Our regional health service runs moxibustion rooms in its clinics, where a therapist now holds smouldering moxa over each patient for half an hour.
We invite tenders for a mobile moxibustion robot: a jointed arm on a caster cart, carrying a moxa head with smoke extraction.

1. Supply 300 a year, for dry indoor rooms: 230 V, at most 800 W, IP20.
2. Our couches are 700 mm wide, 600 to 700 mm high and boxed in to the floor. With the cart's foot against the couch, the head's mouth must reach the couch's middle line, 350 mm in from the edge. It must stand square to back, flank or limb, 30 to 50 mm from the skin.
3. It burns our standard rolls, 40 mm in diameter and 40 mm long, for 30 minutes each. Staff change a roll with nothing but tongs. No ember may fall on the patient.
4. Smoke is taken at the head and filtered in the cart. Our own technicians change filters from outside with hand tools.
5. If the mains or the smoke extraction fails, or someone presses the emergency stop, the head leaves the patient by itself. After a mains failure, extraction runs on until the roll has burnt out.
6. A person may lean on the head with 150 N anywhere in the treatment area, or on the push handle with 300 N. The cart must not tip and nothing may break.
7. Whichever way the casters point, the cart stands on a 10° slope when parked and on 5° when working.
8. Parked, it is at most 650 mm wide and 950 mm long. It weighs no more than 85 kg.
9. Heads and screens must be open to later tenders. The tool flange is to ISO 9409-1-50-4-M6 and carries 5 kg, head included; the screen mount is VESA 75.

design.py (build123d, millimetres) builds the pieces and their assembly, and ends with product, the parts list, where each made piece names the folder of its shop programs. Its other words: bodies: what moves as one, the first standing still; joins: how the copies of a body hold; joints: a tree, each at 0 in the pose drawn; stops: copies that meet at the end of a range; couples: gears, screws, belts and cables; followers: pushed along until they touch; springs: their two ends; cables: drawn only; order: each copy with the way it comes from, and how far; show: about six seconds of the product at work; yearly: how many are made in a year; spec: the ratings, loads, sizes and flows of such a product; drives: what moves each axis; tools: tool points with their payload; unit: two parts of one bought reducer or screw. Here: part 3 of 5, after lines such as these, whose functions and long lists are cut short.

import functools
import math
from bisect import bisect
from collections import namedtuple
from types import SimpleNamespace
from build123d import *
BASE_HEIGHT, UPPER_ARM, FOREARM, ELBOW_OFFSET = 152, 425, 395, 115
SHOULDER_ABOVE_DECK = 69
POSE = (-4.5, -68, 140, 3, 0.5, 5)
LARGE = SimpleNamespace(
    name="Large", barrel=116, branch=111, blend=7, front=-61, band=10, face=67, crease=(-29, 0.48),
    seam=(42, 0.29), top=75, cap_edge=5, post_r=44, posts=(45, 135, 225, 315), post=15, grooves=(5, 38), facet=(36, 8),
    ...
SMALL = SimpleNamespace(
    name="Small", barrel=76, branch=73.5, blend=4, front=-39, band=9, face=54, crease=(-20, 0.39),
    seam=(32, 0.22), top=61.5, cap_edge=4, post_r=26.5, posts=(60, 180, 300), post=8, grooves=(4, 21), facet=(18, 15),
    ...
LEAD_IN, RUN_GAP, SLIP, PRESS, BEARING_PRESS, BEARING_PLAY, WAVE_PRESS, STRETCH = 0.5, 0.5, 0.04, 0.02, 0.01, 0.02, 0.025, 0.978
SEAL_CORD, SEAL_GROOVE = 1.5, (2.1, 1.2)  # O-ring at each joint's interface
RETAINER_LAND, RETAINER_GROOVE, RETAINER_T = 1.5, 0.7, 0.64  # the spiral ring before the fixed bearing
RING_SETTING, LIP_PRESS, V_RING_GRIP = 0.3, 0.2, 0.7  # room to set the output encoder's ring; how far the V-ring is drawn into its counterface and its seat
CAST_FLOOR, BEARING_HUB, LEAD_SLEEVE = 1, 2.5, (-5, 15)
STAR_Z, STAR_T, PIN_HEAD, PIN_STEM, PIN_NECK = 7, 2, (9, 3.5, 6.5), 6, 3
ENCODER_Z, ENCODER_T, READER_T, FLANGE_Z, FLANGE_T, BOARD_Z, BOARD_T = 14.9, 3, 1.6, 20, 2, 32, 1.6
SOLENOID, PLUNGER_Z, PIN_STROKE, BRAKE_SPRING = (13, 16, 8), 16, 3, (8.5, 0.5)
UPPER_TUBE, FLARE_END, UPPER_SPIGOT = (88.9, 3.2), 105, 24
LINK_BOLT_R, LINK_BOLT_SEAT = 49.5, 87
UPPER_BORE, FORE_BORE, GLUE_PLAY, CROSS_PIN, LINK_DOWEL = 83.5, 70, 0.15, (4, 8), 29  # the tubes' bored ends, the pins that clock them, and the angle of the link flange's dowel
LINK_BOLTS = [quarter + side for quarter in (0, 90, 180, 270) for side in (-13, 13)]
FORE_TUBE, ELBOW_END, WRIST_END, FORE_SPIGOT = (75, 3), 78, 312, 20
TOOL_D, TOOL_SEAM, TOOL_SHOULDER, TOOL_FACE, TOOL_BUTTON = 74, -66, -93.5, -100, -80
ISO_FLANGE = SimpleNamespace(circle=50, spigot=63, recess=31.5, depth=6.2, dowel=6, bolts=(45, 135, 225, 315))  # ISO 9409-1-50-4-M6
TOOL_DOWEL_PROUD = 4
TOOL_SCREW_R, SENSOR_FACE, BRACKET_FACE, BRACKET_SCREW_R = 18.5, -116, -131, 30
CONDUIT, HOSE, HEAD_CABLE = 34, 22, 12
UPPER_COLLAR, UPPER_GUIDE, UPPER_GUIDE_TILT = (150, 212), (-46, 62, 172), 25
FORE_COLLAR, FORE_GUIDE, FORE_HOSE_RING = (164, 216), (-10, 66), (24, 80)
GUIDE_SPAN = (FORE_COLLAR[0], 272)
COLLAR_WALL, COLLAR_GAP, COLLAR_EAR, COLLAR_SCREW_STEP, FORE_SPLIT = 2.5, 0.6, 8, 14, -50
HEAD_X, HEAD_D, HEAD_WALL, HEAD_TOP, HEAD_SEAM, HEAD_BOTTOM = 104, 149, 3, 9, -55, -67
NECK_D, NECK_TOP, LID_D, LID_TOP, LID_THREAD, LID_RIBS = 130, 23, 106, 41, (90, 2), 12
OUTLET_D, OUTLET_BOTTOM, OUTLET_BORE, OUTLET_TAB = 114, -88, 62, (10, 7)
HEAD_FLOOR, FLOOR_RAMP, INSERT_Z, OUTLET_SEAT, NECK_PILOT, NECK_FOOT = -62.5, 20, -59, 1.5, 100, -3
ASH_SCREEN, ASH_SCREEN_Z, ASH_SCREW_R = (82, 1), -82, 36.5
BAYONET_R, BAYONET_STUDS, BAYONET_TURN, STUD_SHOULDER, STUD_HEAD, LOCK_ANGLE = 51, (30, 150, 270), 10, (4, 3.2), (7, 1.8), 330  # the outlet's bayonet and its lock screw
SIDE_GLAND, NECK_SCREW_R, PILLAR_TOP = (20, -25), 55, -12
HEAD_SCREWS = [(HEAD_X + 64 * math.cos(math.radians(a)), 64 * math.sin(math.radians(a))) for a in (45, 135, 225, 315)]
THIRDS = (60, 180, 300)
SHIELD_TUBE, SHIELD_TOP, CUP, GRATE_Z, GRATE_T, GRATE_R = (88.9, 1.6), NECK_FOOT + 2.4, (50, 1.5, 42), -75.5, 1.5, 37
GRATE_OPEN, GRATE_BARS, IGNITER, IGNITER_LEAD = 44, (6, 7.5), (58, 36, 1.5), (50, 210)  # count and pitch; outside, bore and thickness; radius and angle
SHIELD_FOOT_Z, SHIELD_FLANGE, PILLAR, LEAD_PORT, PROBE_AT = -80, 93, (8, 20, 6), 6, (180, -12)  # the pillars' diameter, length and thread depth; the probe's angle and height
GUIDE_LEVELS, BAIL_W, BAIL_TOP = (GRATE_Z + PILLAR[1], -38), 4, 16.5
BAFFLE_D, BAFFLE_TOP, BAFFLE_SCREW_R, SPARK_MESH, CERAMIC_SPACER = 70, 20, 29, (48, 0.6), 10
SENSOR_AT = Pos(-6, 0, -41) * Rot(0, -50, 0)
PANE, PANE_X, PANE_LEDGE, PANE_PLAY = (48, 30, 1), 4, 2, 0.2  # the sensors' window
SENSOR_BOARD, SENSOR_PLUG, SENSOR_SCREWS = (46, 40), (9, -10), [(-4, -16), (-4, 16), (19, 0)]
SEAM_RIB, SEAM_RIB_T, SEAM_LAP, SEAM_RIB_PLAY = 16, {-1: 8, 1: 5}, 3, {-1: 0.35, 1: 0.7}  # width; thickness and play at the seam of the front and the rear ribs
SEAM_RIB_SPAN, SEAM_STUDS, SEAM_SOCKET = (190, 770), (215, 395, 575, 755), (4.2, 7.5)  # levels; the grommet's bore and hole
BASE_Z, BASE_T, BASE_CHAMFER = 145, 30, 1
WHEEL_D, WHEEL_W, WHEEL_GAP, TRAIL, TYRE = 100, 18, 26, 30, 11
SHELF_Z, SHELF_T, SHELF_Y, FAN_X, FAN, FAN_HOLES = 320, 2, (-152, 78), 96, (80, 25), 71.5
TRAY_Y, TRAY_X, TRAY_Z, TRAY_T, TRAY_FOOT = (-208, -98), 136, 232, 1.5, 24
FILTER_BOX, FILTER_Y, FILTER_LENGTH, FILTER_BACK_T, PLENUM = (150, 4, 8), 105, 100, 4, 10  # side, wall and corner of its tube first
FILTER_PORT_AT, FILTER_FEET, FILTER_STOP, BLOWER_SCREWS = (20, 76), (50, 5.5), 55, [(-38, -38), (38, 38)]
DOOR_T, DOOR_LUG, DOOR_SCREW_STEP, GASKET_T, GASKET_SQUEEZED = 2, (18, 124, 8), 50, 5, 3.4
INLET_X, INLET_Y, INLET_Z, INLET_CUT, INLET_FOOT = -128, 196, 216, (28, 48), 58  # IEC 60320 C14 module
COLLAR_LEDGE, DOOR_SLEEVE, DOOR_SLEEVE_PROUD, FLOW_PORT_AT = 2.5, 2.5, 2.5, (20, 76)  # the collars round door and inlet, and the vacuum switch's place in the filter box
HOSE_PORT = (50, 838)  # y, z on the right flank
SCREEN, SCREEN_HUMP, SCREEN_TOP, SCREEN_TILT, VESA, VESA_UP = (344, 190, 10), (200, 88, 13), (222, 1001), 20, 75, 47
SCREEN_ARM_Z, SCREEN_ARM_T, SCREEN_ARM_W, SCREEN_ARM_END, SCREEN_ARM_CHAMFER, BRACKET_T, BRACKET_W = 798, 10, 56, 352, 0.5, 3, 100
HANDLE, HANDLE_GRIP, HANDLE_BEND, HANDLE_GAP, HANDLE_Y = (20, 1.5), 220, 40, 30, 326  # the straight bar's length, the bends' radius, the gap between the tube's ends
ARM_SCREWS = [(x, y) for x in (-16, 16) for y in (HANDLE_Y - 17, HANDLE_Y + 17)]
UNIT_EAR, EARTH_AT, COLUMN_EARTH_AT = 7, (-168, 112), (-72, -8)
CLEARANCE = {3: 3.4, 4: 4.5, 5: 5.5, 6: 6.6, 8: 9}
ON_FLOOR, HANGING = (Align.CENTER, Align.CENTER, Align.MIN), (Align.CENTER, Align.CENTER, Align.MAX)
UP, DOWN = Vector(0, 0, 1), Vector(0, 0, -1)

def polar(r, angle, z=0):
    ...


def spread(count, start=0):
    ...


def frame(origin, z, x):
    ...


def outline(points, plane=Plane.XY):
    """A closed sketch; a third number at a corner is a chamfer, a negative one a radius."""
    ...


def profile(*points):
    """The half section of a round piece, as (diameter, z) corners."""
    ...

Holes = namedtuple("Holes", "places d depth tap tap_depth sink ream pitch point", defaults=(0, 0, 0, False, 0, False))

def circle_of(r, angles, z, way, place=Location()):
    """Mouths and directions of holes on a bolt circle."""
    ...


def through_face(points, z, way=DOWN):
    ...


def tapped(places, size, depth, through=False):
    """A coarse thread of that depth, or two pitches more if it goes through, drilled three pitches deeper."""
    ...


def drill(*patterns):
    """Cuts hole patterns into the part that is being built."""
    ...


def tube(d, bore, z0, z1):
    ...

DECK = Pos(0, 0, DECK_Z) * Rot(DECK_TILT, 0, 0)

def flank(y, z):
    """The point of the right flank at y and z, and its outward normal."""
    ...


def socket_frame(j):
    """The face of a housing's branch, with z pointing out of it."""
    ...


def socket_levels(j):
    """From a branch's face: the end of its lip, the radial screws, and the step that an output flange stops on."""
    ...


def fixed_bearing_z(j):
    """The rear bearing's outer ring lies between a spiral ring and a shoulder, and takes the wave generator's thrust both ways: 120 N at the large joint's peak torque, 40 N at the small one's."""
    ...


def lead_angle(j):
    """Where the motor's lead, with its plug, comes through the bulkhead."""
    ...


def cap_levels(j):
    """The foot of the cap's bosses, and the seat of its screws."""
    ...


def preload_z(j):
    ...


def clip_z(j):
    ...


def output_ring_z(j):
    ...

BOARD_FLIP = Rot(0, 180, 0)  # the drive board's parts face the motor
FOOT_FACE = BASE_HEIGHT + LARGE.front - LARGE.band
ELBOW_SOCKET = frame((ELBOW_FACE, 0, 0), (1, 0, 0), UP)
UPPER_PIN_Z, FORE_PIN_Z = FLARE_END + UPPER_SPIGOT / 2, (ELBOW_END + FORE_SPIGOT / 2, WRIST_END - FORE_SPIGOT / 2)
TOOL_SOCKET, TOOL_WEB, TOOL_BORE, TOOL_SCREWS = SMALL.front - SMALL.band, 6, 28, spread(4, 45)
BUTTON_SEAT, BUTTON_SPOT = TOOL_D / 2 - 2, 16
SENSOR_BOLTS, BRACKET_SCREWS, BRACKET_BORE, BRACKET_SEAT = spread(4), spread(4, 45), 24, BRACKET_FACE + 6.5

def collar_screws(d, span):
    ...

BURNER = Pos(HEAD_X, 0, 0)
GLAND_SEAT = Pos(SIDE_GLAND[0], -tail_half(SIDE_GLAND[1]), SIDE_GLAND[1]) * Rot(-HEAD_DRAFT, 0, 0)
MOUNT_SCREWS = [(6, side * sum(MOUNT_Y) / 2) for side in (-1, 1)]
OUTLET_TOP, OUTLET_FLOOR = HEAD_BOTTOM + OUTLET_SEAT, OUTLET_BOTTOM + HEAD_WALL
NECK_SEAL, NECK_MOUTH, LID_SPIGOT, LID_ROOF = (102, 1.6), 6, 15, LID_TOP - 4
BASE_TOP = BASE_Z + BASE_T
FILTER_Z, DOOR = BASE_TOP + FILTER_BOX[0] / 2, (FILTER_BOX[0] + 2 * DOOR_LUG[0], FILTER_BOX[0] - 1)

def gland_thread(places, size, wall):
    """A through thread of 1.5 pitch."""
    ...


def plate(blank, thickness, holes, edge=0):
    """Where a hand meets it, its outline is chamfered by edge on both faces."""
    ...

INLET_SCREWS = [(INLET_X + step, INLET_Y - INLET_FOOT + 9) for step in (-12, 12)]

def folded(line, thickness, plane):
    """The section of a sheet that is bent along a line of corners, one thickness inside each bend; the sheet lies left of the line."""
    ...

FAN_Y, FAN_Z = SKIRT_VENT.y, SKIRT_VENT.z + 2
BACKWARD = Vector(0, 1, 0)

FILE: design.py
FILTER_AT = frame((0, FILTER_Y, FILTER_Z), BACKWARD, (-1, 0, 0))  # z runs from the box's back to its door
FILTER_BORE, LUG_X = FILTER_BOX[0] - 2 * FILTER_BOX[1], (FILTER_BOX[0] + DOOR_LUG[0]) / 2
FILTER_STOPS = [(x * FILTER_STOP, y * FILTER_STOP) for x in (-1, 1) for y in (-1, 1)]
DOOR_SCREWS = [(x * LUG_X, y * DOOR_SCREW_STEP) for x in (-1, 1) for y in (-1, 1)]


def filter_box_holes():
    half, wall = FILTER_BOX[0] / 2, FILTER_BOX[1]
    return [tapped([(Vector(side * FILTER_FEET[0], -half, FILTER_FEET[1]), Vector(0, 1, 0)) for side in (-1, 1)], 4, wall, True),
            gland_thread([(Vector(-half, *FILTER_PORT_AT), Vector(1, 0, 0))], 25, wall), Holes([(Vector(half, *FLOW_PORT_AT), Vector(-1, 0, 0))], 9, wall + 5, 10, wall + 2.5, pitch=1)]


def make_filter_box():
    """A length of square tube, so that no seam lets false air in. The hose enters one side and the vacuum switch the other; the cassettes slide out past them."""
    side, wall, corner = FILTER_BOX
    with BuildPart() as part:
        with BuildSketch():
            RectangleRounded(side, side, corner)
            RectangleRounded(FILTER_BORE, FILTER_BORE, corner - wall, mode=Mode.SUBTRACT)
        extrude(amount=FILTER_LENGTH)
        drill(*filter_box_holes())
    return part.part


def filter_back_blank():
    with BuildSketch() as blank:
        RectangleRounded(FILTER_BOX[0], FILTER_BOX[0], FILTER_BOX[2])
        Circle(32, mode=Mode.SUBTRACT)
        with Locations(*[(-x, y) for x, y in BLOWER_SCREWS]):
            Circle(CLEARANCE[4] / 2, mode=Mode.SUBTRACT)
    return blank.sketch


def filter_back_holes():
    return [tapped(through_face(FILTER_STOPS, FILTER_BACK_T), 3, FILTER_BACK_T, True)]


def make_filter_back():
    """The blower draws through it; four spacers on it stop the cassettes."""
    return plate(filter_back_blank(), FILTER_BACK_T, filter_back_holes())


def door_lug_blank():
    return outline([(x * DOOR_LUG[0] / 2, y * DOOR_LUG[1] / 2, -3) for x, y in ((-1, -1), (1, -1), (1, 1), (-1, 1))])


def door_lug_holes():
    return [tapped(through_face([(0, -DOOR_SCREW_STEP), (0, DOOR_SCREW_STEP)], DOOR_LUG[2]), 4, DOOR_LUG[2], True)]


def make_door_lug():
    """It stands proud of the box's end; the door is screwed down hard on it, which sets the gasket's squeeze."""
    return plate(door_lug_blank(), DOOR_LUG[2], door_lug_holes())


def make_service_door():
    with BuildPart() as part:
        with BuildSketch():
            RectangleRounded(*DOOR, 8)
            with Locations(*DOOR_SCREWS):
                Circle(CLEARANCE[4] / 2, mode=Mode.SUBTRACT)
        extrude(amount=DOOR_T)
    return part.part


def make_door_gasket():
    with BuildPart() as part:
        with BuildSketch():
            RectangleRounded(DOOR[1], DOOR[1], FILTER_BOX[2])
            RectangleRounded(FILTER_BORE - 10, FILTER_BORE - 10, 4, mode=Mode.SUBTRACT)
        extrude(amount=GASKET_T)
    return part.part


def make_inlet_bracket():
    line = [(INLET_Y - INLET_FOOT, BASE_TOP), (INLET_Y, BASE_TOP), (INLET_Y, INLET_Z + 33)]
    with BuildPart() as part:
        extrude(folded(line, TRAY_T, Plane.YZ.offset(INLET_X)), 22, both=True)
        with Locations((INLET_X, INLET_Y, INLET_Z)):
            Box(INLET_CUT[0], 10, INLET_CUT[1], mode=Mode.SUBTRACT)
        drill(Holes(through_face(INLET_SCREWS, BASE_TOP, UP), 5, TRAY_T))
    return part.part


SCREEN_AT = frame((0, *SCREEN_TOP), Vector(0, *tuple(polar(1, SCREEN_TILT))[:2]), (-1, 0, 0))
VESA_HOLES = [(x * VESA / 2, VESA_UP - SCREEN[1] + y * VESA / 2) for x in (-1, 1) for y in (-1, 1)]  # VESA 75
BRACKET_Z = SCREEN_ARM_Z + SCREEN_ARM_T
HANDLE_Z = BRACKET_Z + BRACKET_T + HANDLE[0] / 2


def make_screen_bracket():
    back = SCREEN_AT * Pos(0, 0, -SCREEN_HUMP[2] - BRACKET_T)
    top = (back * Pos(0, VESA_HOLES[-1][1] + 7, 0)).position
    line = [(top.Y, top.Z), (top.Y + (top.Z - BRACKET_Z) * math.tan(math.radians(SCREEN_TILT)), BRACKET_Z), (SCREEN_ARM_END, BRACKET_Z)]
    with BuildPart() as part:
        extrude(folded(line, BRACKET_T, Plane.YZ), BRACKET_W / 2, both=True)
        drill(Holes([((back * Pos(x, y, 0)).position, Plane(back).z_dir) for x, y in VESA_HOLES], CLEARANCE[4], BRACKET_T), Holes(through_face(ARM_SCREWS, BRACKET_Z, UP), CLEARANCE[6], BRACKET_T))
    return part.part


def make_handle():
    """A flat loop of tube with a bar for two hands; both its ends are welded onto the foot of the screen's bracket."""
    (d, wall), half, bar = HANDLE, HANDLE_GRIP / 2, HANDLE_Y + 2 * HANDLE_BEND
    with BuildPart() as part:
        with BuildLine() as path:
            Line((HANDLE_GAP / 2, HANDLE_Y), (half, HANDLE_Y))
            CenterArc((half, HANDLE_Y + HANDLE_BEND), HANDLE_BEND, -90, 180)
            Line((half, bar), (-half, bar))
            CenterArc((-half, HANDLE_Y + HANDLE_BEND), HANDLE_BEND, 90, 180)
            Line((-half, HANDLE_Y), (-HANDLE_GAP / 2, HANDLE_Y))
        with BuildSketch(Plane.YZ.offset(HANDLE_GAP / 2)):
            with Locations((HANDLE_Y, 0)):
                Circle(d / 2)
                Circle(d / 2 - wall, mode=Mode.SUBTRACT)
        sweep(path=path.line)
    return part.part


# ================================================================ bought parts
SOCKET_HEAD = {3: (5.5, 2.5), 4: (7, 3), 5: (8.5, 4), 6: (10, 5), 8: (13, 6)}  # ISO 4762: head, key
BUTTON_HEAD = {3: (5.7, 1.65, 2), 4: (7.6, 2.2, 2.5), 5: (9.5, 2.75, 3), 6: (10.5, 3.3, 4)}  # ISO 7380: head, height, key


def turned(*points):
    with BuildPart() as part:
        revolve(profile(*points))
    return part.part


def screw(standard, size, length):
    """The origin lies on the face that bears on the work; a countersunk screw's on its top."""
    if standard == "ISO4762":
        head, key = SOCKET_HEAD[size]
        top, shape = size, [(size, 0), (head, 0), (head, size, size / 10), (0, size)]
    elif standard == "ISO7380":
        head, top, key = BUTTON_HEAD[size]
        shape = [(size, 0), (head, 0), (head, 0.15 * top), (0.88 * head, 0.5 * top), (0.55 * head, top), (0, top)]
    elif standard == "ISO10642":
        top, key, shape = 0, BUTTON_HEAD[size][2], [(size, -0.62 * size), (2.24 * size, 0), (0, 0)]
    else:
        top, key, shape = 2.4, 2, [(size, 0), (5.5, 0), (5.5, 1.4), (3.6, 2.4), (0, 2.4)]
    point = (0.6, 2.3) if standard == "TAPPING" else (0.77 * size, 0.12 * size)
    with BuildPart() as part:
        revolve(profile((0, -length), (point[0], -length), (size, point[1] - length), *shape))
        with BuildSketch(Plane.XY.offset(top)):
            RegularPolygon(key / 2, 6, major_radius=False)
        extrude(amount=-0.55 * key, mode=Mode.SUBTRACT)
    return part.part


def hexagon(across, z0, z1):
    with BuildPart() as part:
        with BuildSketch(Plane.XY.offset(z0)):
            RegularPolygon(across / 2, 6, major_radius=False)
        extrude(amount=z1 - z0)
    return part.part


SPACER_STUD, SPACER_BORE = 6, 6.8


def spacer(size, length, across):
    """Male-female; the stud points down from z = 0."""
    with BuildPart() as part:
        add(hexagon(across, 0, length))
        Cylinder(size / 2, SPACER_STUD, align=HANGING)
        drill(Holes(through_face([(0, 0)], length), size, SPACER_BORE))
    return part.part


def ring(d, cord):
    with BuildPart() as part:
        Torus((d + cord) / 2, cord / 2)
    return part.part


def dowel(d, length):
    return turned((0, 0), (d, 0, d / 10), (d, length, d / 10), (0, length))


def diamond_dowel(d, length):
    """Its free end bears on two lands only, along y: it sets the angle, and leaves the centring to the spigot beside it."""
    head, neck = d - 0.01, TOOL_DOWEL_PROUD - 0.5  # the head is g6, with a grinding relief before the shank
    with BuildPart() as part:
        revolve(profile((0, 0), (head, 0, d / 10), (head, neck), (d - 0.6, neck), (d - 0.6, TOOL_DOWEL_PROUD), (d, TOOL_DOWEL_PROUD), (d, length, d / 10), (0, length)))
        with BuildSketch():
            Circle(d)
            Polygon((0.4 * d, 0), (0, 0.7 * d), (-0.4 * d, 0), (0, -0.7 * d), mode=Mode.SUBTRACT)
        extrude(amount=TOOL_DOWEL_PROUD, mode=Mode.SUBTRACT)
    return part.part


def bearing_ring(j, outer):
    _, bore, outside, width, race = j.bearing
    balls = lambda d: [(d, width / 4), (d + width / 2, width / 2), (d, 3 * width / 4)]
    if outer:
        return turned((race + 0.4, 0), (outside, 0, 0.3), (outside, width, 0.3), (race + 0.4, width), *balls(race + 0.4)[::-1])
    return turned((bore, 0, 0.3), (race, 0), *balls(race), (race, width), (bore, width, 0.3))


def stator(j):
    (d, bore, start, end), heads = j.stator, j.winding
    return turned((bore, start), (bore + 2, start), (bore + 2, start - heads, -1.5), (d - 4, start - heads, -1.5), (d - 4, start), (d, start, 0.3), (d, end, 0.3), (d - 4, end),
                  (d - 4, end + heads, -1.5), (bore + 2, end + heads, -1.5), (bore + 2, end), (bore, end))


def gear_race(j):
    """Diameter and height of the crossed rollers."""
    return 2 * j.gear_bolts[3] - 2.6 * j.gear_bolts[0] - 1, sum(j.gear_z) / 2 - 1


def gear_case(j):
    """The bearing's outer ring with the hat-shaped flexspline."""
    (front, back), (race, middle), (cam, wave_front, _), (size, _, count, r) = j.gear_z, gear_race(j), j.wave, j.gear_bolts
    with BuildPart() as part:
        revolve(profile((race + 0.3, front), (j.gear, front, LEAD_IN), (j.gear, back, LEAD_IN), (cam + 0.4, back), (cam + 0.4, wave_front), (cam + 1.8, wave_front), (cam + 1.8, back - 1.5), (race + 0.3, back - 1.5),
                        (race + 0.3, middle + 2), (race - 3.7, middle), (race + 0.3, middle - 2)))
        drill(Holes(circle_of(r, spread(count, 180 / count), front, UP), CLEARANCE[size], back - front))
    return part.part


def gear_output_holes(j):
    size, length, count, r = j.output_bolts
    return Holes(circle_of(r, spread(count, 180 / count), j.output_z, UP), size, length - j.web + 0.6)


def gear_output(j):
    """The bearing's inner ring with the circular spline."""
    (front, back), (race, middle), (cam, wave_front, _) = j.gear_z, gear_race(j), j.wave
    with BuildPart() as part:
        revolve(profile((j.hub[0], j.output_z, LEAD_IN), (j.gear_boss, j.output_z, LEAD_IN), (j.gear_boss, front), (race, front), (race, middle - 2.1), (race - 4.2, middle), (race, middle + 2.1), (race, back - 2),
                        (cam + 2.1, back - 2), (cam + 2.1, wave_front - 0.8), (j.hub[0], wave_front - 0.8)))
        drill(gear_output_holes(j))
    return part.part


def wave_generator(j):
    (cam, front, back), bore = j.wave, j.bearing[1] - 1
    return turned((bore, front), (cam, front, 0.4), (cam, back, 0.4), (bore, back, 0.3))


def solenoid():
    """Its nose screws into the encoder flange, whose top is z = 0."""
    d, height, thread = SOLENOID
    return turned((0, 9 + PIN_STROKE), (8.1, 9 + PIN_STROKE), (8.1, 3), (5.1, 3), (5.1, -FLANGE_T - 0.5), (thread, -FLANGE_T - 0.5), (thread, 0), (d, 0), (d, height, 0.5), (0, height))


def plunger():
    end = PLUNGER_Z - FLANGE_Z - FLANGE_T
    return turned((0, end), (5, end), (5, 3), (8, 3), (8, 9), (0, 9))


def circlip(j):
    with BuildPart() as part:
        add(tube(j.groove[0] + 5, j.groove[0], 0, j.groove[1]))
        with Locations((j.groove[0] / 2, 0, 0)):
            Box(10, 3, 5, mode=Mode.SUBTRACT)
    return part.part


def retaining_ring(j):
    groove, wall = j.retainer
    with BuildPart() as part:
        add(tube(groove, groove - 2 * wall, -RETAINER_T, 0))
        with Locations((groove / 2, 0, 0)):
            Box(10, 5, 5, mode=Mode.SUBTRACT)
    return part.part


def v_ring(j):
    """It turns with the output tube and backs onto the flange's hub. Its lip runs on the wave generator's hardened face, and keeps the gear's grease out of the rotor shaft."""
    seat, back, face = j.tube[0] - 1, j.output_z + j.hub[1], j.wave[1] + LIP_PRESS
    bore, d, root = seat - V_RING_GRIP, seat + 2 * j.v_ring[1], back + 0.55 * (face - back)
    return turned((bore, back), (d - 2, back), (d, root), (seat + 2, root), (d, face - 0.7), (d - 0.6, face), (bore, root + 0.3))


def lead_sleeve(j):
    """Keeps the motor's lead from the brake star. Its slit, by which it goes round the lead, faces outward."""
    (d, _, _), (low, high) = j.lead_hole, LEAD_SLEEVE
    with BuildPart() as part:
        revolve(profile((d - 2, low), (d - 0.1, low, 0.3), (d - 0.1, high), (d - 2, high)), revolution_arc=355)
    return part.part


SENSOR_WEB, SENSOR_THREADS = 9, Holes(circle_of(ISO_FLANGE.circle / 2, SENSOR_BOLTS, SENSOR_FACE, UP), 6, 9)


def force_sensor():
    iso = ISO_FLANGE
    with BuildPart() as part:
        revolve(profile((0, SENSOR_FACE + 3.5), (iso.recess, SENSOR_FACE + 3.5), (iso.recess, SENSOR_FACE), (TOOL_D, SENSOR_FACE, LEAD_IN), (TOOL_D, TOOL_SHOULDER - 0.2, LEAD_IN),
                        (iso.spigot, TOOL_SHOULDER - 0.2, LEAD_IN), (iso.spigot, TOOL_FACE), (0, TOOL_FACE)))
        bolts = circle_of(iso.circle / 2, iso.bolts, SENSOR_FACE, UP)
        drill(Holes(bolts, CLEARANCE[6], TOOL_FACE - SENSOR_FACE), Holes(bolts, 11, TOOL_FACE - SENSOR_FACE - SENSOR_WEB), SENSOR_THREADS,
              Holes(circle_of(iso.circle / 2, [0], TOOL_FACE, DOWN), iso.dowel + SLIP, 4.6))
    return part.part


GLAND_THREAD, LONG_THREAD = 8, 10


def gland(thread, bore, d, height, length=GLAND_THREAD):
    """Seat at z = 0, thread downward; its cap nut is fluted."""
    with BuildPart() as part:
        add(hexagon(d - 4, 0, 3))
        revolve(profile((0, -length), (thread, -length), (thread, 6), (d - 1.6, 6, 1), (d - 1.6, height, -4), (0, height)))
        with Locations((0, 0, 7)):
            with PolarLocations(d / 2 - 1.2, 18):
                Box(2, 2.4, height - 12, align=ON_FLOOR)
        Cylinder(bore / 2, 4 * height, mode=Mode.SUBTRACT)
    return part.part


def lock_nut(thread, across):
    with BuildPart() as part:
        add(hexagon(across, -4, 0))
        Cylinder(thread / 2, 20, mode=Mode.SUBTRACT)
    return part.part


def igniter():
    """A ring heater on three arms; the basket stands on it."""
    outside, bore, thickness = IGNITER
    with BuildPart() as part:
        with BuildSketch():
            Circle(outside / 2)
            with PolarLocations(GRATE_R / 2, 3, THIRDS[0]):
                SlotCenterToCenter(GRATE_R, 8)
            Circle(bore / 2, mode=Mode.SUBTRACT)
            with PolarLocations(GRATE_R, 3, THIRDS[0]):
                Circle(CLEARANCE[3] / 2, mode=Mode.SUBTRACT)
        extrude(amount=-thickness)
    return part.part


def pillar():
    d, length, depth = PILLAR
    return turned((0, depth), (3, depth), (3, 0), (d, 0, 0.3), (d, length, 0.3), (3, length), (3, length - depth), (0, length - depth))


BUSH_SEAT = 0.2  # the flat head's rim meets the round wall first


def lead_bush():
    """Lines the heat shield's port for the igniter's leads; its head lies inside, and it ends flush outside, as the shield goes through the head's floor."""
    length = SHIELD_TUBE[1] + BUSH_SEAT
    return turned((4.2, -1), (8, -1), (8, 0), (LEAD_PORT - 0.1, 0), (LEAD_PORT - 0.1, length, 0.3), (4.2, length))


PROBE_THREAD, PROBE_BODY = 4, 6


def smoke_probe():
    with BuildPart() as part:
        add(hexagon(5.5, 0, PROBE_BODY))
        revolve(profile((0, -10), (2.2, -10, 0.5), (2.2, -PROBE_THREAD), (3, -PROBE_THREAD), (3, 0), (0, 0)))
    return part.part


def spark_mesh():
    (d, wall), height = SPARK_MESH, LID_ROOF - BAFFLE_TOP
    with BuildPart() as part:
        add(tube(d, d - 2 * wall, 0, height))
        with Locations((0, 0, height / 2)):
            with PolarLocations(d / 2, 24):
                Box(4, 4.5, height - 3, mode=Mode.SUBTRACT)
    return part.part


def bayonet_stud():
    (neck, length), (head, height) = STUD_SHOULDER, STUD_HEAD
    with BuildPart() as part:
        revolve(profile((0, -4), (3, -4, 0.3), (3, 0), (neck, 0), (neck, length), (head, length), (head, length + height, 0.4), (0, length + height)))
        with Locations((0, 0, length + height)):
            Box(head, 0.8, 1.8, mode=Mode.SUBTRACT)
    return part.part


def ash_screen():
    """Its weave is 0.4 mm and three fifths open, and holds back ash and embers."""
    with BuildPart() as part:
        with BuildSketch():
            Circle(ASH_SCREEN[0] / 2)
            with PolarLocations(ASH_SCREW_R, 3):
                Circle(1.6, mode=Mode.SUBTRACT)
            with Locations(*[(5 * i, 5 * k) for i in range(-6, 7) for k in range(-6, 7) if 5 * math.hypot(i, k) < OUTLET_BORE / 2 - 3]):
                Rectangle(3.6, 3.6, mode=Mode.SUBTRACT)
        extrude(amount=ASH_SCREEN[1])
    return part.part


AXLE, CASTER_TOP = (TRAIL, 0, WHEEL_D / 2), 120
ON_AXLE = frame(AXLE, (0, 1, 0), (1, 0, 0))


def caster_stem():
    with BuildPart() as part:
        add(hexagon(19, CASTER_TOP + 0.3, BASE_Z))
        revolve(profile((0, 96), (18, 96), (18, 99), (14, 99), (14, BASE_Z), (12, BASE_Z), (12, BASE_Z + 18, 1), (0, BASE_Z + 18)))
    return part.part


def caster_body():
    """The web between the twin wheels, its hood, and the pedals that set and free the brake."""
    with BuildPart() as part:
        with BuildSketch(Plane.XZ):
            with Locations((TRAIL, WHEEL_D / 2)):
                Circle(WHEEL_D / 2 - 6)
            with Locations((TRAIL - 8, 84)):
                RectangleRounded(84, 48, 14)
        extrude(amount=WHEEL_GAP / 2 - 1, both=True)
        revolve(profile((0, 84), (20, 84), (33, 96), (33, 111), (31, 112), (33, 113), (33, CASTER_TOP, -2), (0, CASTER_TOP)))
        with BuildSketch(Plane.XY.offset(WHEEL_D + 2)):
            with Locations((TRAIL / 2 + 4, 0)):
                SlotCenterToCenter(TRAIL, 31)
        extrude(amount=12, taper=12)
        for x, z, slope in ((TRAIL + 54, 86, 12), (-27, 86, -12)):
            with BuildSketch(Plane(Pos(x, 0, z) * Rot(0, slope, 0))):
                RectangleRounded(30, 28, 4)
            extrude(amount=-6)
            with Locations((x - math.copysign(16, slope), 0, z - 4)):
                Box(22, 16, 10)
        add(turned((0, 95.8), (18.4, 95.8), (18.4, 99.2), (14.2, 99.2), (14.2, CASTER_TOP), (0, CASTER_TOP)), mode=Mode.SUBTRACT)
        with Locations(ON_AXLE):
            Cylinder(5.1, 2 * WHEEL_GAP, mode=Mode.SUBTRACT)
    return part.part


def caster_wheels():
    rim, inner, outer = WHEEL_D - 2 * TYRE, WHEEL_GAP / 2, WHEEL_GAP / 2 + WHEEL_W
    half = [(10, inner - 0.7), (20, inner - 0.7), (20, inner), (rim, inner), (rim, outer, -1), (rim - 7, outer), (rim - 9, outer - 1.5), (0, outer + 1)]
    return turned(*[(p[0], -p[1], *p[2:]) for p in half[::-1]], *half)


def tyre():
    return turned((WHEEL_D - 2 * TYRE, 0), (WHEEL_D, 0, -5), (WHEEL_D, WHEEL_W, -5), (WHEEL_D - 2 * TYRE, WHEEL_W))


SCREEN_PORTS, BEZEL = (SCREEN_HUMP[1] - SCREEN[1] - 24, SCREEN_HUMP[1] - SCREEN[1] - 40), 7
SCREEN_THREADS = Holes(through_face(VESA_HOLES, -SCREEN_HUMP[2], UP), 4, 8)


def screen_case():
    (width, height, thick), (hump_w, hump_h, hump_t) = SCREEN, SCREEN_HUMP
    with BuildPart() as part:
        with BuildSketch():
            with Locations((0, -height / 2)):
                RectangleRounded(width, height, 3)
        extrude(amount=thick)
        with BuildSketch():
            with Locations((0, hump_h / 2 - height)):
                RectangleRounded(hump_w, hump_h, 3)
        extrude(amount=-hump_t)
        with Locations((0, -height / 2, thick)):
            Box(width - 2 * BEZEL, height - 2 * BEZEL, 2, align=HANGING, mode=Mode.SUBTRACT)
        with Locations(*[(side * (hump_w / 2 - 5), 12 + 18 * k - height, -hump_t) for side in (-1, 1) for k in range(4)]):
            Box(2, 8, 3, mode=Mode.SUBTRACT)
        with Locations(*[(hump_w / 2, y, -hump_t / 2) for y in SCREEN_PORTS]):
            Box(12, 8, 3, mode=Mode.SUBTRACT)
        drill(SCREEN_THREADS)
    return part.part


def block(length, width, height, corner):
    with BuildPart() as part:
        with BuildSketch():
            RectangleRounded(length, width, corner)
        extrude(amount=height)
    return part.part


def screen_plug(width, length):
    with BuildPart() as part:
        for x, w, t in ((0, width, 8), (0.6 * length, width, 8), (length, 6, 6)):
            with BuildSketch(Plane.YZ.offset(x)):
                RectangleRounded(w, t, 2.5)
        loft(ruled=True)
        Box(6, 8 + 2 * PRESS, 3, align=(Align.MAX, Align.CENTER, Align.CENTER))
    return part.part


def unit(length, width, height):
    """A boxed unit on a 2 mm foot with two ears; its lid is slotted."""
    with BuildPart() as part:
        add(block(length, width, height, 2))
        add(block(length + 2 * UNIT_EAR + 10, min(width - 4, 24), 2, 4))
        with Locations((0, 0, height)):
            with GridLocations(length / 9, 0, 5, 1):
                Box(length / 30, width / 2, 2, mode=Mode.SUBTRACT)
        drill(Holes(through_face([(side * (length / 2 + UNIT_EAR), 0) for side in (-1, 1)], 2), CLEARANCE[4], 2))
    return part.part


def fan():
    side, thick = FAN
    with BuildPart() as part:
        add(block(side, side, thick, 4))
        add(tube(side - 4, 32, 0, thick), mode=Mode.SUBTRACT)
        with Locations((0, 0, thick / 2)):
            with PolarLocations(side / 4 + 6, 7):
                Box(side / 2 - 14, 20, 1.2, rotation=(40, 0, 0))
        with GridLocations(FAN_HOLES, FAN_HOLES, 2, 2):
            Cylinder(CLEARANCE[4] / 2, thick, align=ON_FLOOR, mode=Mode.SUBTRACT)
    return part.part


BLOWER, BLOWER_THREADS = (96, 33), Holes(through_face(BLOWER_SCREWS, 0, UP), 4, 9)


def blower():
    """Its inlet lies on z = 0; it blows out toward +x."""
    side, thick = BLOWER
    with BuildPart() as part:
        Cylinder(side / 2, thick, align=ON_FLOOR)
        with Locations((side / 4 + 3, -22, 0)):
            Box(side / 2 + 6, 50, thick, align=ON_FLOOR)
        with Locations(*BLOWER_SCREWS):
            Cylinder(8, thick, align=ON_FLOOR)
        add(turned((34, 0), (62, 0), (62, 2), (side - 8, 2), (side - 8, thick - 2), (34, thick - 2)), mode=Mode.SUBTRACT)
        with Locations((side / 2 - 4, -17, 2)):
            Box(30, 36, thick - 4, align=ON_FLOOR, mode=Mode.SUBTRACT)
        drill(BLOWER_THREADS)
    return part.part


VACUUM_SWITCH, SWITCH_THREAD = (24, 32), 4


def vacuum_switch():
    (d, length), nut = VACUUM_SWITCH, 6
    with BuildPart() as part:
        add(hexagon(17, 0, nut))
        revolve(profile((0, 0), (3, 0), (3, -SWITCH_THREAD), (10, -SWITCH_THREAD, 0.5), (10, nut), (d, nut, 1), (d, length, 1), (0, length)))
    return part.part


def mains_inlet():
    with BuildPart() as part:
        add(block(INLET_CUT[0] + 3, INLET_CUT[1] + 3, 2.5, 2))
        Box(INLET_CUT[0] - 0.2, INLET_CUT[1] - 0.2, 36, align=HANGING)
        with Locations((0, 0, -TRAY_T - 0.1)):  # snap wings
            Box(INLET_CUT[0] + 1, 14, 1.5, align=HANGING)
        with Locations((0, -11, 2.5)):
            Box(24, 16, 16, align=HANGING, mode=Mode.SUBTRACT)
        with Locations(*[(x, y, -14) for x, y in ((-7, -13), (7, -13), (0, -9))]):
            Box(2, 4, 13, align=ON_FLOOR)
        with Locations((0, 14, 2.5)):
            Box(19, 13, 3, align=ON_FLOOR)
    return part.part


BUTTON_SEAL, BUTTON_DEPTH = 1, 30


def power_button():
    return turned((0, -BUTTON_DEPTH), (17, -BUTTON_DEPTH), (17, -14), (22, -14), (22, 0), (25, 0), (25, 0.8), (21, 2), (18, 2), (18, 0.5), (12, 0.5), (12, 2), (7, 2), (7, 0.5), (0, 0.5))


def power_light():
    with BuildPart() as part:
        add(tube(18, 12, 0.5, 2))
    return part.part


def stop_button():
    return turned((0, -BUTTON_DEPTH - 8), (20, -BUTTON_DEPTH - 8), (20, -14), (22, -14), (22, 0), (27, 0), (27, 4, 1), (17, 4), (17, 9), (30, 9, -1), (30, 18, -4), (18, 19), (16, 18), (0, 18))


def clinch_nut():
    return turned((4, -0.9), (5.4, -0.9), (5.4, 0), (7.9, 0), (7.9, 2), (4, 2))


def grommet(bore, hole, wall, lip):
    """z = 0 is the wall's outer face."""
    return turned((bore, -wall - lip), (hole + 2 * lip, -wall - lip), (hole + 2 * lip, -wall), (hole + 0.2, -wall), (hole + 0.2, -0.1), (hole + 2 * lip, -0.1), (hole + 2 * lip, lip, -lip / 2), (bore, lip))

def ball_stud():
    neck, ball = SEAM_RIB_T[1] + 2, SEAM_SOCKET[0] + 1.2
    return turned((0, -7), (4, -7, 0.4), (4, neck), (ball, neck + 0.8), (ball, neck + 2), (3, neck + 4.5), (0, neck + 4.5))


def support_bush(j):
    d, top = j.tube[0], READER_T + FLANGE_T
    return turned((d + 0.1, 0), (d + 3 + 2 * PRESS, 0), (d + 3 + 2 * PRESS, top), (d + 6, top), (d + 6, top + 1), (d + 0.1, top + 1))


def cable_bush(j):
    """Lines an end of the hollow shaft; its flange lies on z = 0. It is split, and goes round the leads after their plugs have passed."""
    bore = j.tube[0] - 2 * j.tube[1]
    with BuildPart() as part:
        revolve(profile((bore - 2, -5), (bore - 0.1, -5), (bore - 0.1, 0), (bore + 4, 0), (bore + 4, 1), (bore - 2, 1, -0.8)), revolution_arc=355)
    return part.part


def tube_plug():
    d, bore = HANDLE[0], HANDLE[0] - 2 * HANDLE[1] + 2 * PRESS
    return turned((0, -10), (bore, -10, 1), (bore, 0), (d - 0.5, 0), (d - 0.5, 3, -2), (0, 3))


def free_drive_button():
    return turned((0, -20), (10, -20), (10, -8), (12, -8), (12, 0), (15, 0), (15, 1.5, 0.5), (10, 1.5), (10, 2.5, -0.8), (0, 2.5))


def conduit_end_seal():
    return turned((CONDUIT - 3, -8), (CONDUIT + 1.8, -8, 0.8), (CONDUIT + 1.8, 0), (CONDUIT + 6, 0), (CONDUIT + 6, 2, -1), (CONDUIT - 3, 2))


def earth_lug():
    with BuildPart() as part:
        add(tube(9, 4.3, 0, 1))
        with Locations((7, 0, 0)):
            Box(8, 4, 1, align=ON_FLOOR)
        with Locations((10, 0, 0)):
            Box(6, 4, 4, align=ON_FLOOR)
    return part.part


def cassette(thickness):
    """Its soft edge presses on the box all round, so that no smoke passes it by. It is pulled out by the strap across the finger recess in its face."""
    with BuildPart() as part:
        add(block(FILTER_BORE + 0.6, FILTER_BORE + 0.6, thickness, FILTER_BOX[2] - FILTER_BOX[1] + 0.3))
        with Locations((0, 0, thickness)):
            Box(50, 44, thickness / 3, align=HANGING, mode=Mode.SUBTRACT)
            Box(50, 10, 0.6, align=HANGING)
    return part.part


# ================================================================ placing
def link_frames(angles):
    """The frame of each link: the shoulder's, three with x along their joint and z along their length, then J5's and the tool's."""
    wrist = SMALL.face + SMALL.band - SMALL.front
    shoulder = DECK * Pos(0, 0, SHOULDER_ABOVE_DECK) * Rot(0, 0, angles[0])
    upper = shoulder * Pos(LARGE.face + LARGE.band - LARGE.front, 0, 0) * Rot(angles[1], 0, 0)
    fore = upper * Pos(-ELBOW_OFFSET, 0, UPPER_ARM) * Rot(angles[2], 0, 0)
    wrist_1 = fore * Pos(wrist, 0, FOREARM) * Rot(angles[3], 0, 0)
    wrist_2 = wrist_1 * Pos(0, 0, wrist) * Rot(0, 0, angles[4]) * frame((0, 0, 0), (0, 1, 0), DOWN)
    return shoulder, upper, fore, wrist_1, wrist_2, wrist_2 * Rot(0, 0, angles[5])


SHOULDER, UPPER, FORE, WRIST_1, WRIST_2, TOOL = link_frames(POSE)
FOOT = DECK * Pos(0, 0, SHOULDER_ABOVE_DECK - BASE_HEIGHT)
HEAD = TOOL * Pos(0, 0, BRACKET_FACE) * Rot(0, 0, 180)
FLIP = Rot(180, 0, 0)
CASE_5 = WRIST_1 * frame((0, 0, 0), DOWN, (-1, 0, 0))
Joint = namedtuple("Joint", "name size case case_body socket output_body")
AXES = [Joint("J1", LARGE, SHOULDER, "shoulder", FOOT * Pos(0, 0, FOOT_FACE), "cart"),
        Joint("J2", LARGE, UPPER * frame((0, 0, 0), (1, 0, 0), UP), "upper arm", SHOULDER * socket_frame(LARGE), "shoulder"),
        Joint("J3", LARGE, UPPER * frame((0, 0, UPPER_ARM), (1, 0, 0), DOWN), "upper arm", FORE * ELBOW_SOCKET, "forearm"),
        Joint("J4", SMALL, FORE * frame((0, 0, FOREARM), (-1, 0, 0), DOWN), "forearm", CASE_5 * socket_frame(SMALL), "wrist 1"),
        Joint("J5", SMALL, CASE_5, "wrist 1", WRIST_2 * socket_frame(SMALL), "wrist 2"),
        Joint("J6", SMALL, WRIST_2, "wrist 2", TOOL * Pos(0, 0, TOOL_SOCKET), "tool")]
PLACES, BODIES, JOINS = {}, {"cart": []}, []


def put(piece, body, *places):
    """Places copies of a piece on a body, and gives their names."""
    first = len(PLACES.setdefault(piece, [])) + 1
    PLACES[piece] += places
    names = [f"{piece}-{k}" for k in range(first, first + len(places))]
    BODIES.setdefault(body, []).extend(names)
    return names


def join(kind, one, *others):
    JOINS.extend([one[0], name, kind] for names in others for name in names)


def xyz(point):
    return [round(v, 4) for v in point]


def at(place, *point):
    return (place * Pos(*point)).position


def way(place, *direction):
    return at(place, *direction) - place.position


def step(names, place=None, direction=(0, 0, 1), travel=40):
    """One step of the assembly: the copies come in along a direction of that place."""
    return {"put": names} if place is None else {"put": names, "from": xyz(way(place, *direction)), "travel": travel}


def group(name, steps, place, direction, travel):
    return [{"group": name, "steps": steps}, step(["@" + name], place, direction, travel)]


def stretched(names):
    return {"put": names, "in_place": "opened"}


def circle(place, r, angles, z, turn=Location()):
    return [place * Pos(polar(r, a, z)) * turn for a in angles]


def spots(place, points, z, turn=Location()):
    return [place * Pos(x, y, z) * turn for x, y in points]


def screwed(piece, body, places, travel=45, aside=None):
    """Screws, each driven along its own axis, in metal with threadlocker; those that stand parallel share a step. Under an overhang they are first brought in from aside."""
    names = put(piece, body, *places)
    if aside:
        return [{"put": [name], "path": [xyz(way(place, 0, 0, travel)), xyz(aside(place))]} for name, place in zip(names, places)]
    if all((way(p, 0, 0, 1) - way(places[0], 0, 0, 1)).length < 1e-6 for p in places):
        return [step(names, places[0], travel=travel)]
    return [step([name], place, travel=travel) for name, place in zip(names, places)]


def plug_fittings(j, socket, body, plug):
    """The O-ring and dowel of a plug that enters that socket."""
    bottom, count = socket_levels(j)[2], j.radial[2]
    seal = put(f"{j.name} O-ring", body, socket * Pos(0, 0, bottom + 1.6 + SEAL_GROOVE[0] / 2))
    pin = put(f"{j.name} dowel", body, socket * Pos(polar(j.dowel[1], 180 + 180 / count, bottom - 3)))
    join("press", plug, pin)
    return [stretched(seal), step(pin, socket, (0, 0, -1), 15)]


def close_socket(j, socket, body, receiver, band):
    """The radial screws through a branch's lip, and the ring over them."""
    size, length, count = j.radial
    steps = screwed(f"Countersunk screw M{size}x{length}", body, [socket * frame(polar(j.lip / 2, a, socket_levels(j)[1]), polar(1, a), UP) for a in spread(count)], 25)
    cover = put(band, body, socket)
    join("press", receiver, cover)
    return [*steps, stretched(cover)]


def board_top(axis):
    j = axis.size
    return axis.case * Pos(0, 0, j.bulkhead[1] + BOARD_Z + BOARD_T) * Rot(0, 0, j.board_turn)


def build_joint(axis):
    """Places one joint's pieces, and gives its bench steps and the copies that others refer to."""
    j, case, body, rotor_body = axis.size, axis.case, axis.case_body, axis.name + " rotor"
    output, deck = axis.socket * Pos(0, 0, j.band - j.front), j.bulkhead[1]
    own = lambda piece, on, *places: put(f"{j.name} {piece}", on, *places)
    level = lambda z: case * Pos(0, 0, z)
    front, rear, brake = (0, 0, -1), (0, 0, 1), case * Pos(polar(*j.brake[::-1], deck))
    shell, coil = own("housing", body, case), own("stator", body, case)
    shaft, magnets = own("rotor shaft", rotor_body, case), own("magnet ring", rotor_body, case)
    seats = [level(j.seat_z - j.bearing[3]), level(fixed_bearing_z(j))]
    inner, outer = own("bearing inner ring", rotor_body, *seats), own("bearing outer ring", body, *seats)
    retainer, seal = own("retaining ring", body, seats[1]), own("V-ring", axis.output_body, output)
    guard = own("lead sleeve", body, case * Rot(0, 0, lead_angle(j)) * Pos(j.lead_hole[1], 0, deck))
    carrier, preload = own("bearing plate", body, case), own("wave washer", body, level(preload_z(j)))
    gear, gear_out, wave = own("gear case", body, case), own("gear output", axis.output_body, output), own("wave generator", rotor_body, case)
    flange, pipe = own("output flange", axis.output_body, output), own("output tube", axis.output_body, output)
    liners = own("cable bush", axis.output_body, output * Pos(0, 0, j.output_z - j.web) * FLIP, output * Pos(0, 0, output_ring_z(j) + ENCODER_T))
    spring, pin = put("Brake spring", body, brake), put("Long brake pin" if j is LARGE else "Brake pin", axis.name + " brake", brake)
    sleeve, star = own("brake sleeve", rotor_body, case), own("brake star", axis.name + " star", level(deck + STAR_Z))
    washer, clip = own("wave spring", rotor_body, level(deck + STAR_Z + STAR_T)), own("circlip", rotor_body, level(clip_z(j) + 0.1))
    rotor_ring, output_ring = own("rotor encoder ring", rotor_body, level(deck + ENCODER_Z)), own("output encoder ring", axis.output_body, output * Pos(0, 0, output_ring_z(j)))
    plate_ = own("encoder flange", body, level(deck + FLANGE_Z))
    readers = own("rotor reader", body, level(deck + FLANGE_Z - READER_T)) + own("output reader", body, level(deck + FLANGE_Z + FLANGE_T))  # both are centred on the bush, and that on the tube
    bush, magnet = own("support bush", body, level(deck + FLANGE_Z - READER_T)), put("Brake solenoid", body, brake * Pos(0, 0, FLANGE_Z + FLANGE_T))
    armature = put("Solenoid plunger", axis.name + " plunger", brake * Pos(0, 0, FLANGE_Z + FLANGE_T))
    board = own("drive board", body, board_top(axis) * BOARD_FLIP)
    posts = lambda length, z: screwed(f"Spacer M3x{length}", body, circle(case, j.post_r, j.posts, deck + z), 60)
    join("glue", shell, coil, guard)
    join("snap", shell, retainer)
    join("glue", shaft, magnets)
    join("glue", shaft, rotor_ring)  # both encoder rings take a low-strength retaining compound, and pull off again for service
    join("press", shaft, inner, wave)
    join("press", pipe, flange, seal)
    join("glue", pipe, output_ring, liners[1:])
    join("glue", flange, liners[:1])
    join("glue", plate_, readers)
    join("press", plate_, bush)
    join("snap", shaft, clip)
    size, length, count, r = j.gear_bolts
    gear_screws = screwed(f"Cap screw M{size}x{length}", body, circle(case, r, spread(count, 180 / count), j.gear_z[0], FLIP), 55)
    size, length, count, r = j.output_bolts
    output_screws = screwed(f"Cap screw M{size}x{length}", axis.output_body, circle(output, r, spread(count, 180 / count), j.output_z - j.web, FLIP), 35)
    rotor = [step(shaft), step(magnets, case, rear, 60), step([inner[0], outer[0]], case, front, 30)]
    outlet = [step(flange), step(pipe, case, rear, 25), stretched(seal), step(liners[:1], case, front, 15), *plug_fittings(j, axis.socket, axis.output_body, flange)]
    sensing = [step(plate_), step(bush, case, rear, 15), step(readers[:1], case, front, 15), step(readers[1:], case, rear, 15), step(magnet + armature, case, rear, 15)]
    # The fixed bearing and its ring go in first; the rotor is pressed through it, with a tube behind its inner ring
    steps = [step(shell), step([inner[1], outer[1]], case, front, 90), step(retainer, case, front, 90), step(coil, case, front, 80), *group(axis.name + " rotor set", rotor, case, front, 110), step(preload, case, front, 50), step(carrier, case, front, 50),
             step(gear + gear_out + wave, case, front, 45), *gear_screws, *group(axis.name + " output set", outlet, case, front, 125), *output_screws,
             *[step(names, case, rear, 70) for names in (spring, pin, sleeve, star, washer, clip, rotor_ring)], *posts(FLANGE_Z, 0), step(guard, case, rear, 70),
             *group(axis.name + " encoder set", sensing, case, rear, 50),
             step(output_ring, case, rear, 40), step(liners[1:], case, rear, 40), *posts(BOARD_Z - FLANGE_Z - FLANGE_T, FLANGE_Z + FLANGE_T), step(board, case, rear, 40), *posts(j.post, BOARD_Z + BOARD_T)]
    closing = [step(own("cap", body, case), case, rear, 60), *screwed("Button screw M3x8", body, circle(case, j.post_r, j.posts, cap_levels(j)[1]), 20)]
    return SimpleNamespace(steps=steps, closing=closing, housing=shell, stator=coil[0], magnets=magnets[0], wave=wave[0], output=gear_out[0], slip=washer + star, brake=brake, spring=spring[0], solenoid=armature + magnet, push=pin + armature)


def build_collar(body, place, d, span, guide, strap, pipe):
    half, other = put(guide, body, place), put(strap, body, place)
    join("clamp", pipe, half, other)
    heads = [place * frame((x, -4 - COLLAR_GAP / 2, z), (0, -1, 0), UP) for x, z in collar_screws(d, span)]
    return half, [step(half, place, (0, 1, 0), 60), step(other, place, (0, -1, 0), 60), *screwed("Tapping screw 2.9x13", body, heads, 20)]


def cross_pin(body, place, d, z, spigot):
    """Driven in flush with the tube."""
    pin = put("Cross pin", body, place * frame((d / 2 - 0.1, 0, z), (-1, 0, 0), UP))
    join("press", spigot, pin)
    return step(pin, place, (1, 0, 0), 15)


def build_arm(joints):
    """The arm is built on the bench, from the first joint out to the head, and is then lowered into its foot."""
    j1, j2, j3, j4, j5, j6 = AXES
    mount = lambda k, place, direction: group(AXES[k].name, joints[k].steps, place, direction, 30)
    base = close_socket(LARGE, j1.socket, "cart", ["Foot-1"], "Large seam ring")
    steps = [*joints[0].steps, *mount(1, j2.socket, (0, 0, 1)), *close_socket(LARGE, j2.socket, "shoulder", joints[0].housing, "Large seam ring")]
    ends = [UPPER, UPPER * Pos(0, 0, UPPER_ARM) * FLIP]
    flanges, pipe = put("Link flange", "upper arm", *ends), put("Upper tube", "upper arm", UPPER)
    join("glue", pipe, flanges)  # structural epoxy on both spigots
    bolts = lambda end: screwed("Cap screw M4x20", "upper arm", circle(end, LINK_BOLT_R, LINK_BOLTS, LINK_BOLT_SEAT), 30, lambda place: (place.position - at(end, 0, 0, LINK_BOLT_SEAT)) * 2)
    link = [step(pipe)]
    for end, flange in zip(ends, flanges):
        pin = put("Large dowel", "upper arm", end * Pos(polar(LINK_BOLT_R, LINK_DOWEL, LARGE.face + socket_levels(LARGE)[0] - 3)))
        join("press", [flange], pin)
        link += [step([flange], end, (0, 0, -1)), cross_pin("upper arm", end, UPPER_TUBE[0], UPPER_PIN_Z, [flange]), step(pin, end, (0, 0, -1), 25)]
    steps += [*group("upper link", link, UPPER, (0, 0, 1), 30), *bolts(ends[0]), *mount(2, UPPER, (0, 0, 1)), *bolts(ends[1])]
    wrist = j4.case * socket_frame(SMALL)
    elbow, fore, plug = put("Elbow", "forearm", FORE), put("Fore tube", "forearm", FORE), put("Wrist plug", "forearm", wrist)
    join("glue", fore, elbow, plug)
    link = [step(elbow), step(fore, FORE), step(plug, FORE), *[cross_pin("forearm", FORE, FORE_TUBE[0], z, spigot) for z, spigot in zip(FORE_PIN_Z, (elbow, plug))], *plug_fittings(SMALL, wrist, "forearm", plug)]
    steps += [*group("fore link", link, j3.socket, (0, 0, -1), 30), *close_socket(LARGE, j3.socket, "forearm", elbow, "Large seam ring"),
              *mount(3, wrist, (0, 0, -1)), *close_socket(SMALL, wrist, "forearm", joints[3].housing, "Forearm band"),
              *mount(4, j4.socket, (0, 0, -1)), *close_socket(SMALL, j4.socket, "wrist 1", joints[4].housing, "Small seam ring"),
              *mount(5, j5.socket, (0, 0, -1)), *close_socket(SMALL, j5.socket, "wrist 2", joints[5].housing, "Small seam ring")]
    upper_part, lower_part = put("Tool housing", "tool", TOOL), put("Tool flange", "tool", TOOL)
    button = TOOL * frame((0, BUTTON_SEAT, TOOL_BUTTON), (0, 1, 0), UP)
    end = [step(lower_part), step(put("Free drive button", "tool", button), button), step(upper_part, TOOL), *screwed("Cap screw M3x12", "tool", circle(TOOL, TOOL_SCREW_R, TOOL_SCREWS, TOOL_SEAM + TOOL_WEB))]
    steps += [*group("tool end", end, TOOL, (0, 0, -1), 30), *close_socket(SMALL, j6.socket, "tool", upper_part, "Small seam ring")]
    steps += [closing for joint in joints for closing in joint.closing]
    steps += build_collar("upper arm", UPPER, UPPER_TUBE[0], UPPER_COLLAR, "Upper guide", "Upper strap", pipe)[1]
    guide, fitting = build_collar("forearm", FORE * Rot(0, 0, FORE_SPLIT), FORE_TUBE[0], FORE_COLLAR, "Fore guide", "Fore strap", fore)
    seal = put("Conduit end seal", "forearm", FORE * Pos(*FORE_GUIDE, GUIDE_SPAN[1]))
    join("press", guide, seal)
    return [*group("arm", [*steps, *fitting, step(seal, FORE, travel=12), *build_head()], DECK, (0, 0, 1), 30), *base]


LEAD_BUSH = HEAD * BURNER * frame(polar(SHIELD_TUBE[0] / 2 - SHIELD_TUBE[1] - BUSH_SEAT, IGNITER_LEAD[1], GRATE_Z), polar(1, IGNITER_LEAD[1]), UP)
PROBE = HEAD * BURNER * frame(polar(SHIELD_TUBE[0] / 2, *PROBE_AT), polar(1, PROBE_AT[0]), UP)


def build_head():
    """The steps from the force sensor to the closed head."""
    burner, down, iso = HEAD * BURNER, (0, 0, -1), ISO_FLANGE
    on = lambda piece, *places: put(piece, "tool", *places)
    pin = on("Dowel 6x10", TOOL * Pos(iso.circle / 2, 0, TOOL_FACE - TOOL_DOWEL_PROUD))
    join("press", ["Tool flange-1"], pin)
    steps = [step(pin, TOOL, down), step(on("Force sensor", TOOL), TOOL, down), *screwed("Cap screw M6x16", "tool", circle(TOOL, iso.circle / 2, iso.bolts, TOOL_FACE - SENSOR_WEB, FLIP)),
             step(on("Head bracket", TOOL), TOOL, down), *screwed("Cap screw M6x16", "tool", circle(TOOL, iso.circle / 2, SENSOR_BOLTS, BRACKET_SEAT, FLIP))]
    side = HEAD * GLAND_SEAT * Rot(90, 0, 0)
    top = [step(on("Head body", HEAD)), step(on("Neck", burner), HEAD), *screwed("Button screw M3x12", "tool", circle(burner * Rot(0, 0, 60), NECK_SCREW_R, THIRDS, HEAD_TOP - HEAD_WALL, FLIP), 20),
           step(on("Cable gland", side), side), step(on("Gland nut M20", side * Pos(0, 0, -HEAD_WALL)), side, down, 12)]
    steps += [*group("head top", top, HEAD, down, 30), *screwed("Button screw M4x10", "tool", circle(HEAD, BRACKET_SCREW_R, BRACKET_SCREWS, -HEAD_WALL, FLIP), 60)]
    bottom, inserts = on("Head bottom", HEAD), on("Insert M3", *circle(burner, BAYONET_R, [LOCK_ANGLE], OUTLET_TOP, FLIP))
    window = on("Sensor window", HEAD * Pos(PANE_X, 0, HEAD_BOTTOM))
    outlet, mesh, studs = on("Outlet", burner), on("Ash screen", burner * Pos(0, 0, ASH_SCREEN_Z)), circle(burner, BAYONET_R, BAYONET_STUDS, OUTLET_TOP)
    outlet_inserts = on("Insert M3", *studs, *circle(burner, ASH_SCREW_R, spread(3), ASH_SCREEN_Z))
    shield, flange = on("Heat shield", burner), on("Shield flange", burner * Pos(0, 0, HEAD_FLOOR))
    guides = on("Basket guide", *[burner * Pos(0, 0, z) * Rot(0, 0, turn) for z, turn in zip(GUIDE_LEVELS, (0, THIRDS[0]))])
    cover, hangers = on("Lid", burner), circle(burner, BAFFLE_SCREW_R, THIRDS, BAFFLE_TOP + CERAMIC_SPACER, FLIP)
    lid_inserts = on("Insert M3", *hangers)
    for piece, knurled in ((bottom, inserts), (outlet, outlet_inserts), (cover, lid_inserts)):
        join("press", piece, knurled)
    join("weld", shield, guides, flange)  # TIG tacks
    join("glue", bottom, flange, window)  # bedded all round in high-temperature silicone, as are the igniter's leads, which keeps the smoke from the sensors
    bush = on("Lead bush", LEAD_BUSH)
    join("glue", shield, bush)  # with ceramic cement
    leaning = HEAD * SENSOR_AT
    eyes = [step(on("Sensor mount", HEAD)), step(on("Sensor board", leaning * Pos(0, 0, BOARD_T) * FLIP), leaning), *screwed("Tapping screw 2.9x9.5", "tool", spots(leaning, SENSOR_SCREWS, BOARD_T))]
    hearth = [step(shield), step(flange, HEAD, down, 25), step(bush, LEAD_BUSH, down, 10), step(guides, HEAD, travel=70), step(on("Igniter pillar", *circle(burner, GRATE_R, THIRDS, GRATE_Z)), HEAD, down),
              *screwed("Button screw M3x6", "tool", circle(burner, GRATE_R, THIRDS, GUIDE_LEVELS[0] + GRATE_T), 65), step(on("Igniter", burner * Pos(0, 0, GRATE_Z)), HEAD, down),
              *screwed("Button screw M3x6", "tool", circle(burner, GRATE_R, THIRDS, GRATE_Z - IGNITER[2], FLIP)), *screwed("Smoke probe", "tool", [PROBE], 15)]
    low = [step(bottom), step(inserts, HEAD, down), step(window, HEAD, down), *group("shield set", hearth, HEAD, (0, 0, 1), 75),
           *group("sensor set", eyes, HEAD, (0, 0, 1), 40), *screwed("Tapping screw 2.9x9.5", "tool", spots(HEAD, MOUNT_SCREWS, HEAD_BOTTOM, FLIP))]
    tray = [step(outlet), step(outlet_inserts, HEAD), step(mesh, HEAD), *screwed("Button screw M3x5", "tool", circle(burner, ASH_SCREW_R, spread(3), ASH_SCREEN_Z + ASH_SCREEN[1])),
            *screwed("Bayonet stud", "tool", studs)]
    steps += [*group("head bottom set", low, HEAD, down, 75), *screwed("Tapping screw 2.9x13", "tool", spots(HEAD, HEAD_SCREWS, PILLAR_TOP - HEAD_WALL, FLIP), 75), *group("ash tray", tray, HEAD, down, 25)]
    steps[-1]["turn"] = {"at": xyz(burner.position), "axis": xyz(way(HEAD, 0, 0, 1)), "angle": BAYONET_TURN}
    steps += screwed("Button screw M3x8", "tool", circle(burner, BAYONET_R, [LOCK_ANGLE], OUTLET_TOP - HEAD_WALL, FLIP))
    floor = burner * Pos(0, 0, GRATE_Z + GRATE_T)
    grate, cup, bail, moxa = on("Grate", burner * Pos(0, 0, GRATE_Z)), on("Moxa cup", floor), on("Basket bail", floor * Pos(0, GRATE_T / 2, CUP[2]) * Rot(90, 0, 0)), on("Moxa roll", floor)
    join("weld", cup, grate, bail)  # TIG tacks
    join("rests", grate, ["Igniter-1"])
    join("rests", moxa, grate)
    basket = [step(grate), step(cup, HEAD), step(bail, HEAD), {"put": moxa, "path": [xyz(way(HEAD, 0, 0, CUP[2] + 1)), xyz(way(HEAD, 0, 60, 0))]}]
    lid = [step(cover), step(lid_inserts, HEAD, down), step(on("Lid fitting", burner * Pos(0, 0, LID_TOP + 1)), HEAD), step(on("Gland nut M25", burner * Pos(0, 0, LID_ROOF)), HEAD, down),
           *screwed("Ceramic spacer", "tool", hangers), step(on("Spark mesh", burner * Pos(0, 0, BAFFLE_TOP)), HEAD, down), step(on("Baffle", burner * Pos(0, 0, BAFFLE_TOP - GRATE_T)), HEAD, down),
           *screwed("Button screw M3x8", "tool", circle(burner, BAFFLE_SCREW_R, THIRDS, BAFFLE_TOP - GRATE_T, FLIP))]
    return [*steps, *group("basket", basket, HEAD, (0, 0, 1), 105), step(on("Lid seal", burner * Pos(0, 0, NECK_TOP - NECK_SEAL[1] / 2)), HEAD), *group("lid set", lid, HEAD, (0, 0, 1), 25)]


WORLD = Location()
FANS = [frame((side * FAN_X, FAN_Y, FAN_Z), (side, 0, 0), (0, side, 0)) for side in (-1, 1)]
BLOWER_AT = frame((0, FILTER_Y - FILTER_BACK_T, FILTER_Z), (0, -1, 0), (1, 0, 0))
FILTER_PORT = FILTER_AT * frame((-FILTER_BOX[0] / 2 - 4, *FILTER_PORT_AT), (-1, 0, 0), UP)  # on its lock nut
FLOW_PORT = FILTER_AT * frame((FILTER_BOX[0] / 2, *FLOW_PORT_AT), (1, 0, 0), UP)  # with thread sealant
INLET_AT = frame((INLET_X, INLET_Y, INLET_Z), BACKWARD, (-1, 0, 0))
COLUMN_EARTH = Pos(*COLUMN_EARTH_AT, SHELF_Z + SHELF_T) * Rot(0, 0, -90)
HOSE_EXIT = frame(*flank(*HOSE_PORT), flank(*HOSE_PORT)[1].cross(UP))
PLUGS = [SCREEN_AT * Pos(SCREEN_HUMP[0] / 2, y, -SCREEN_HUMP[2] / 2) for y in SCREEN_PORTS]
FILTERS = {"Particle filter": (PLENUM, 26), "Carbon filter": (PLENUM + 26, 16), "Pre filter": (PLENUM + 42, 6)}  # from the back of the box, thickness
on_cart = lambda piece, *places: put(piece, "cart", *places)
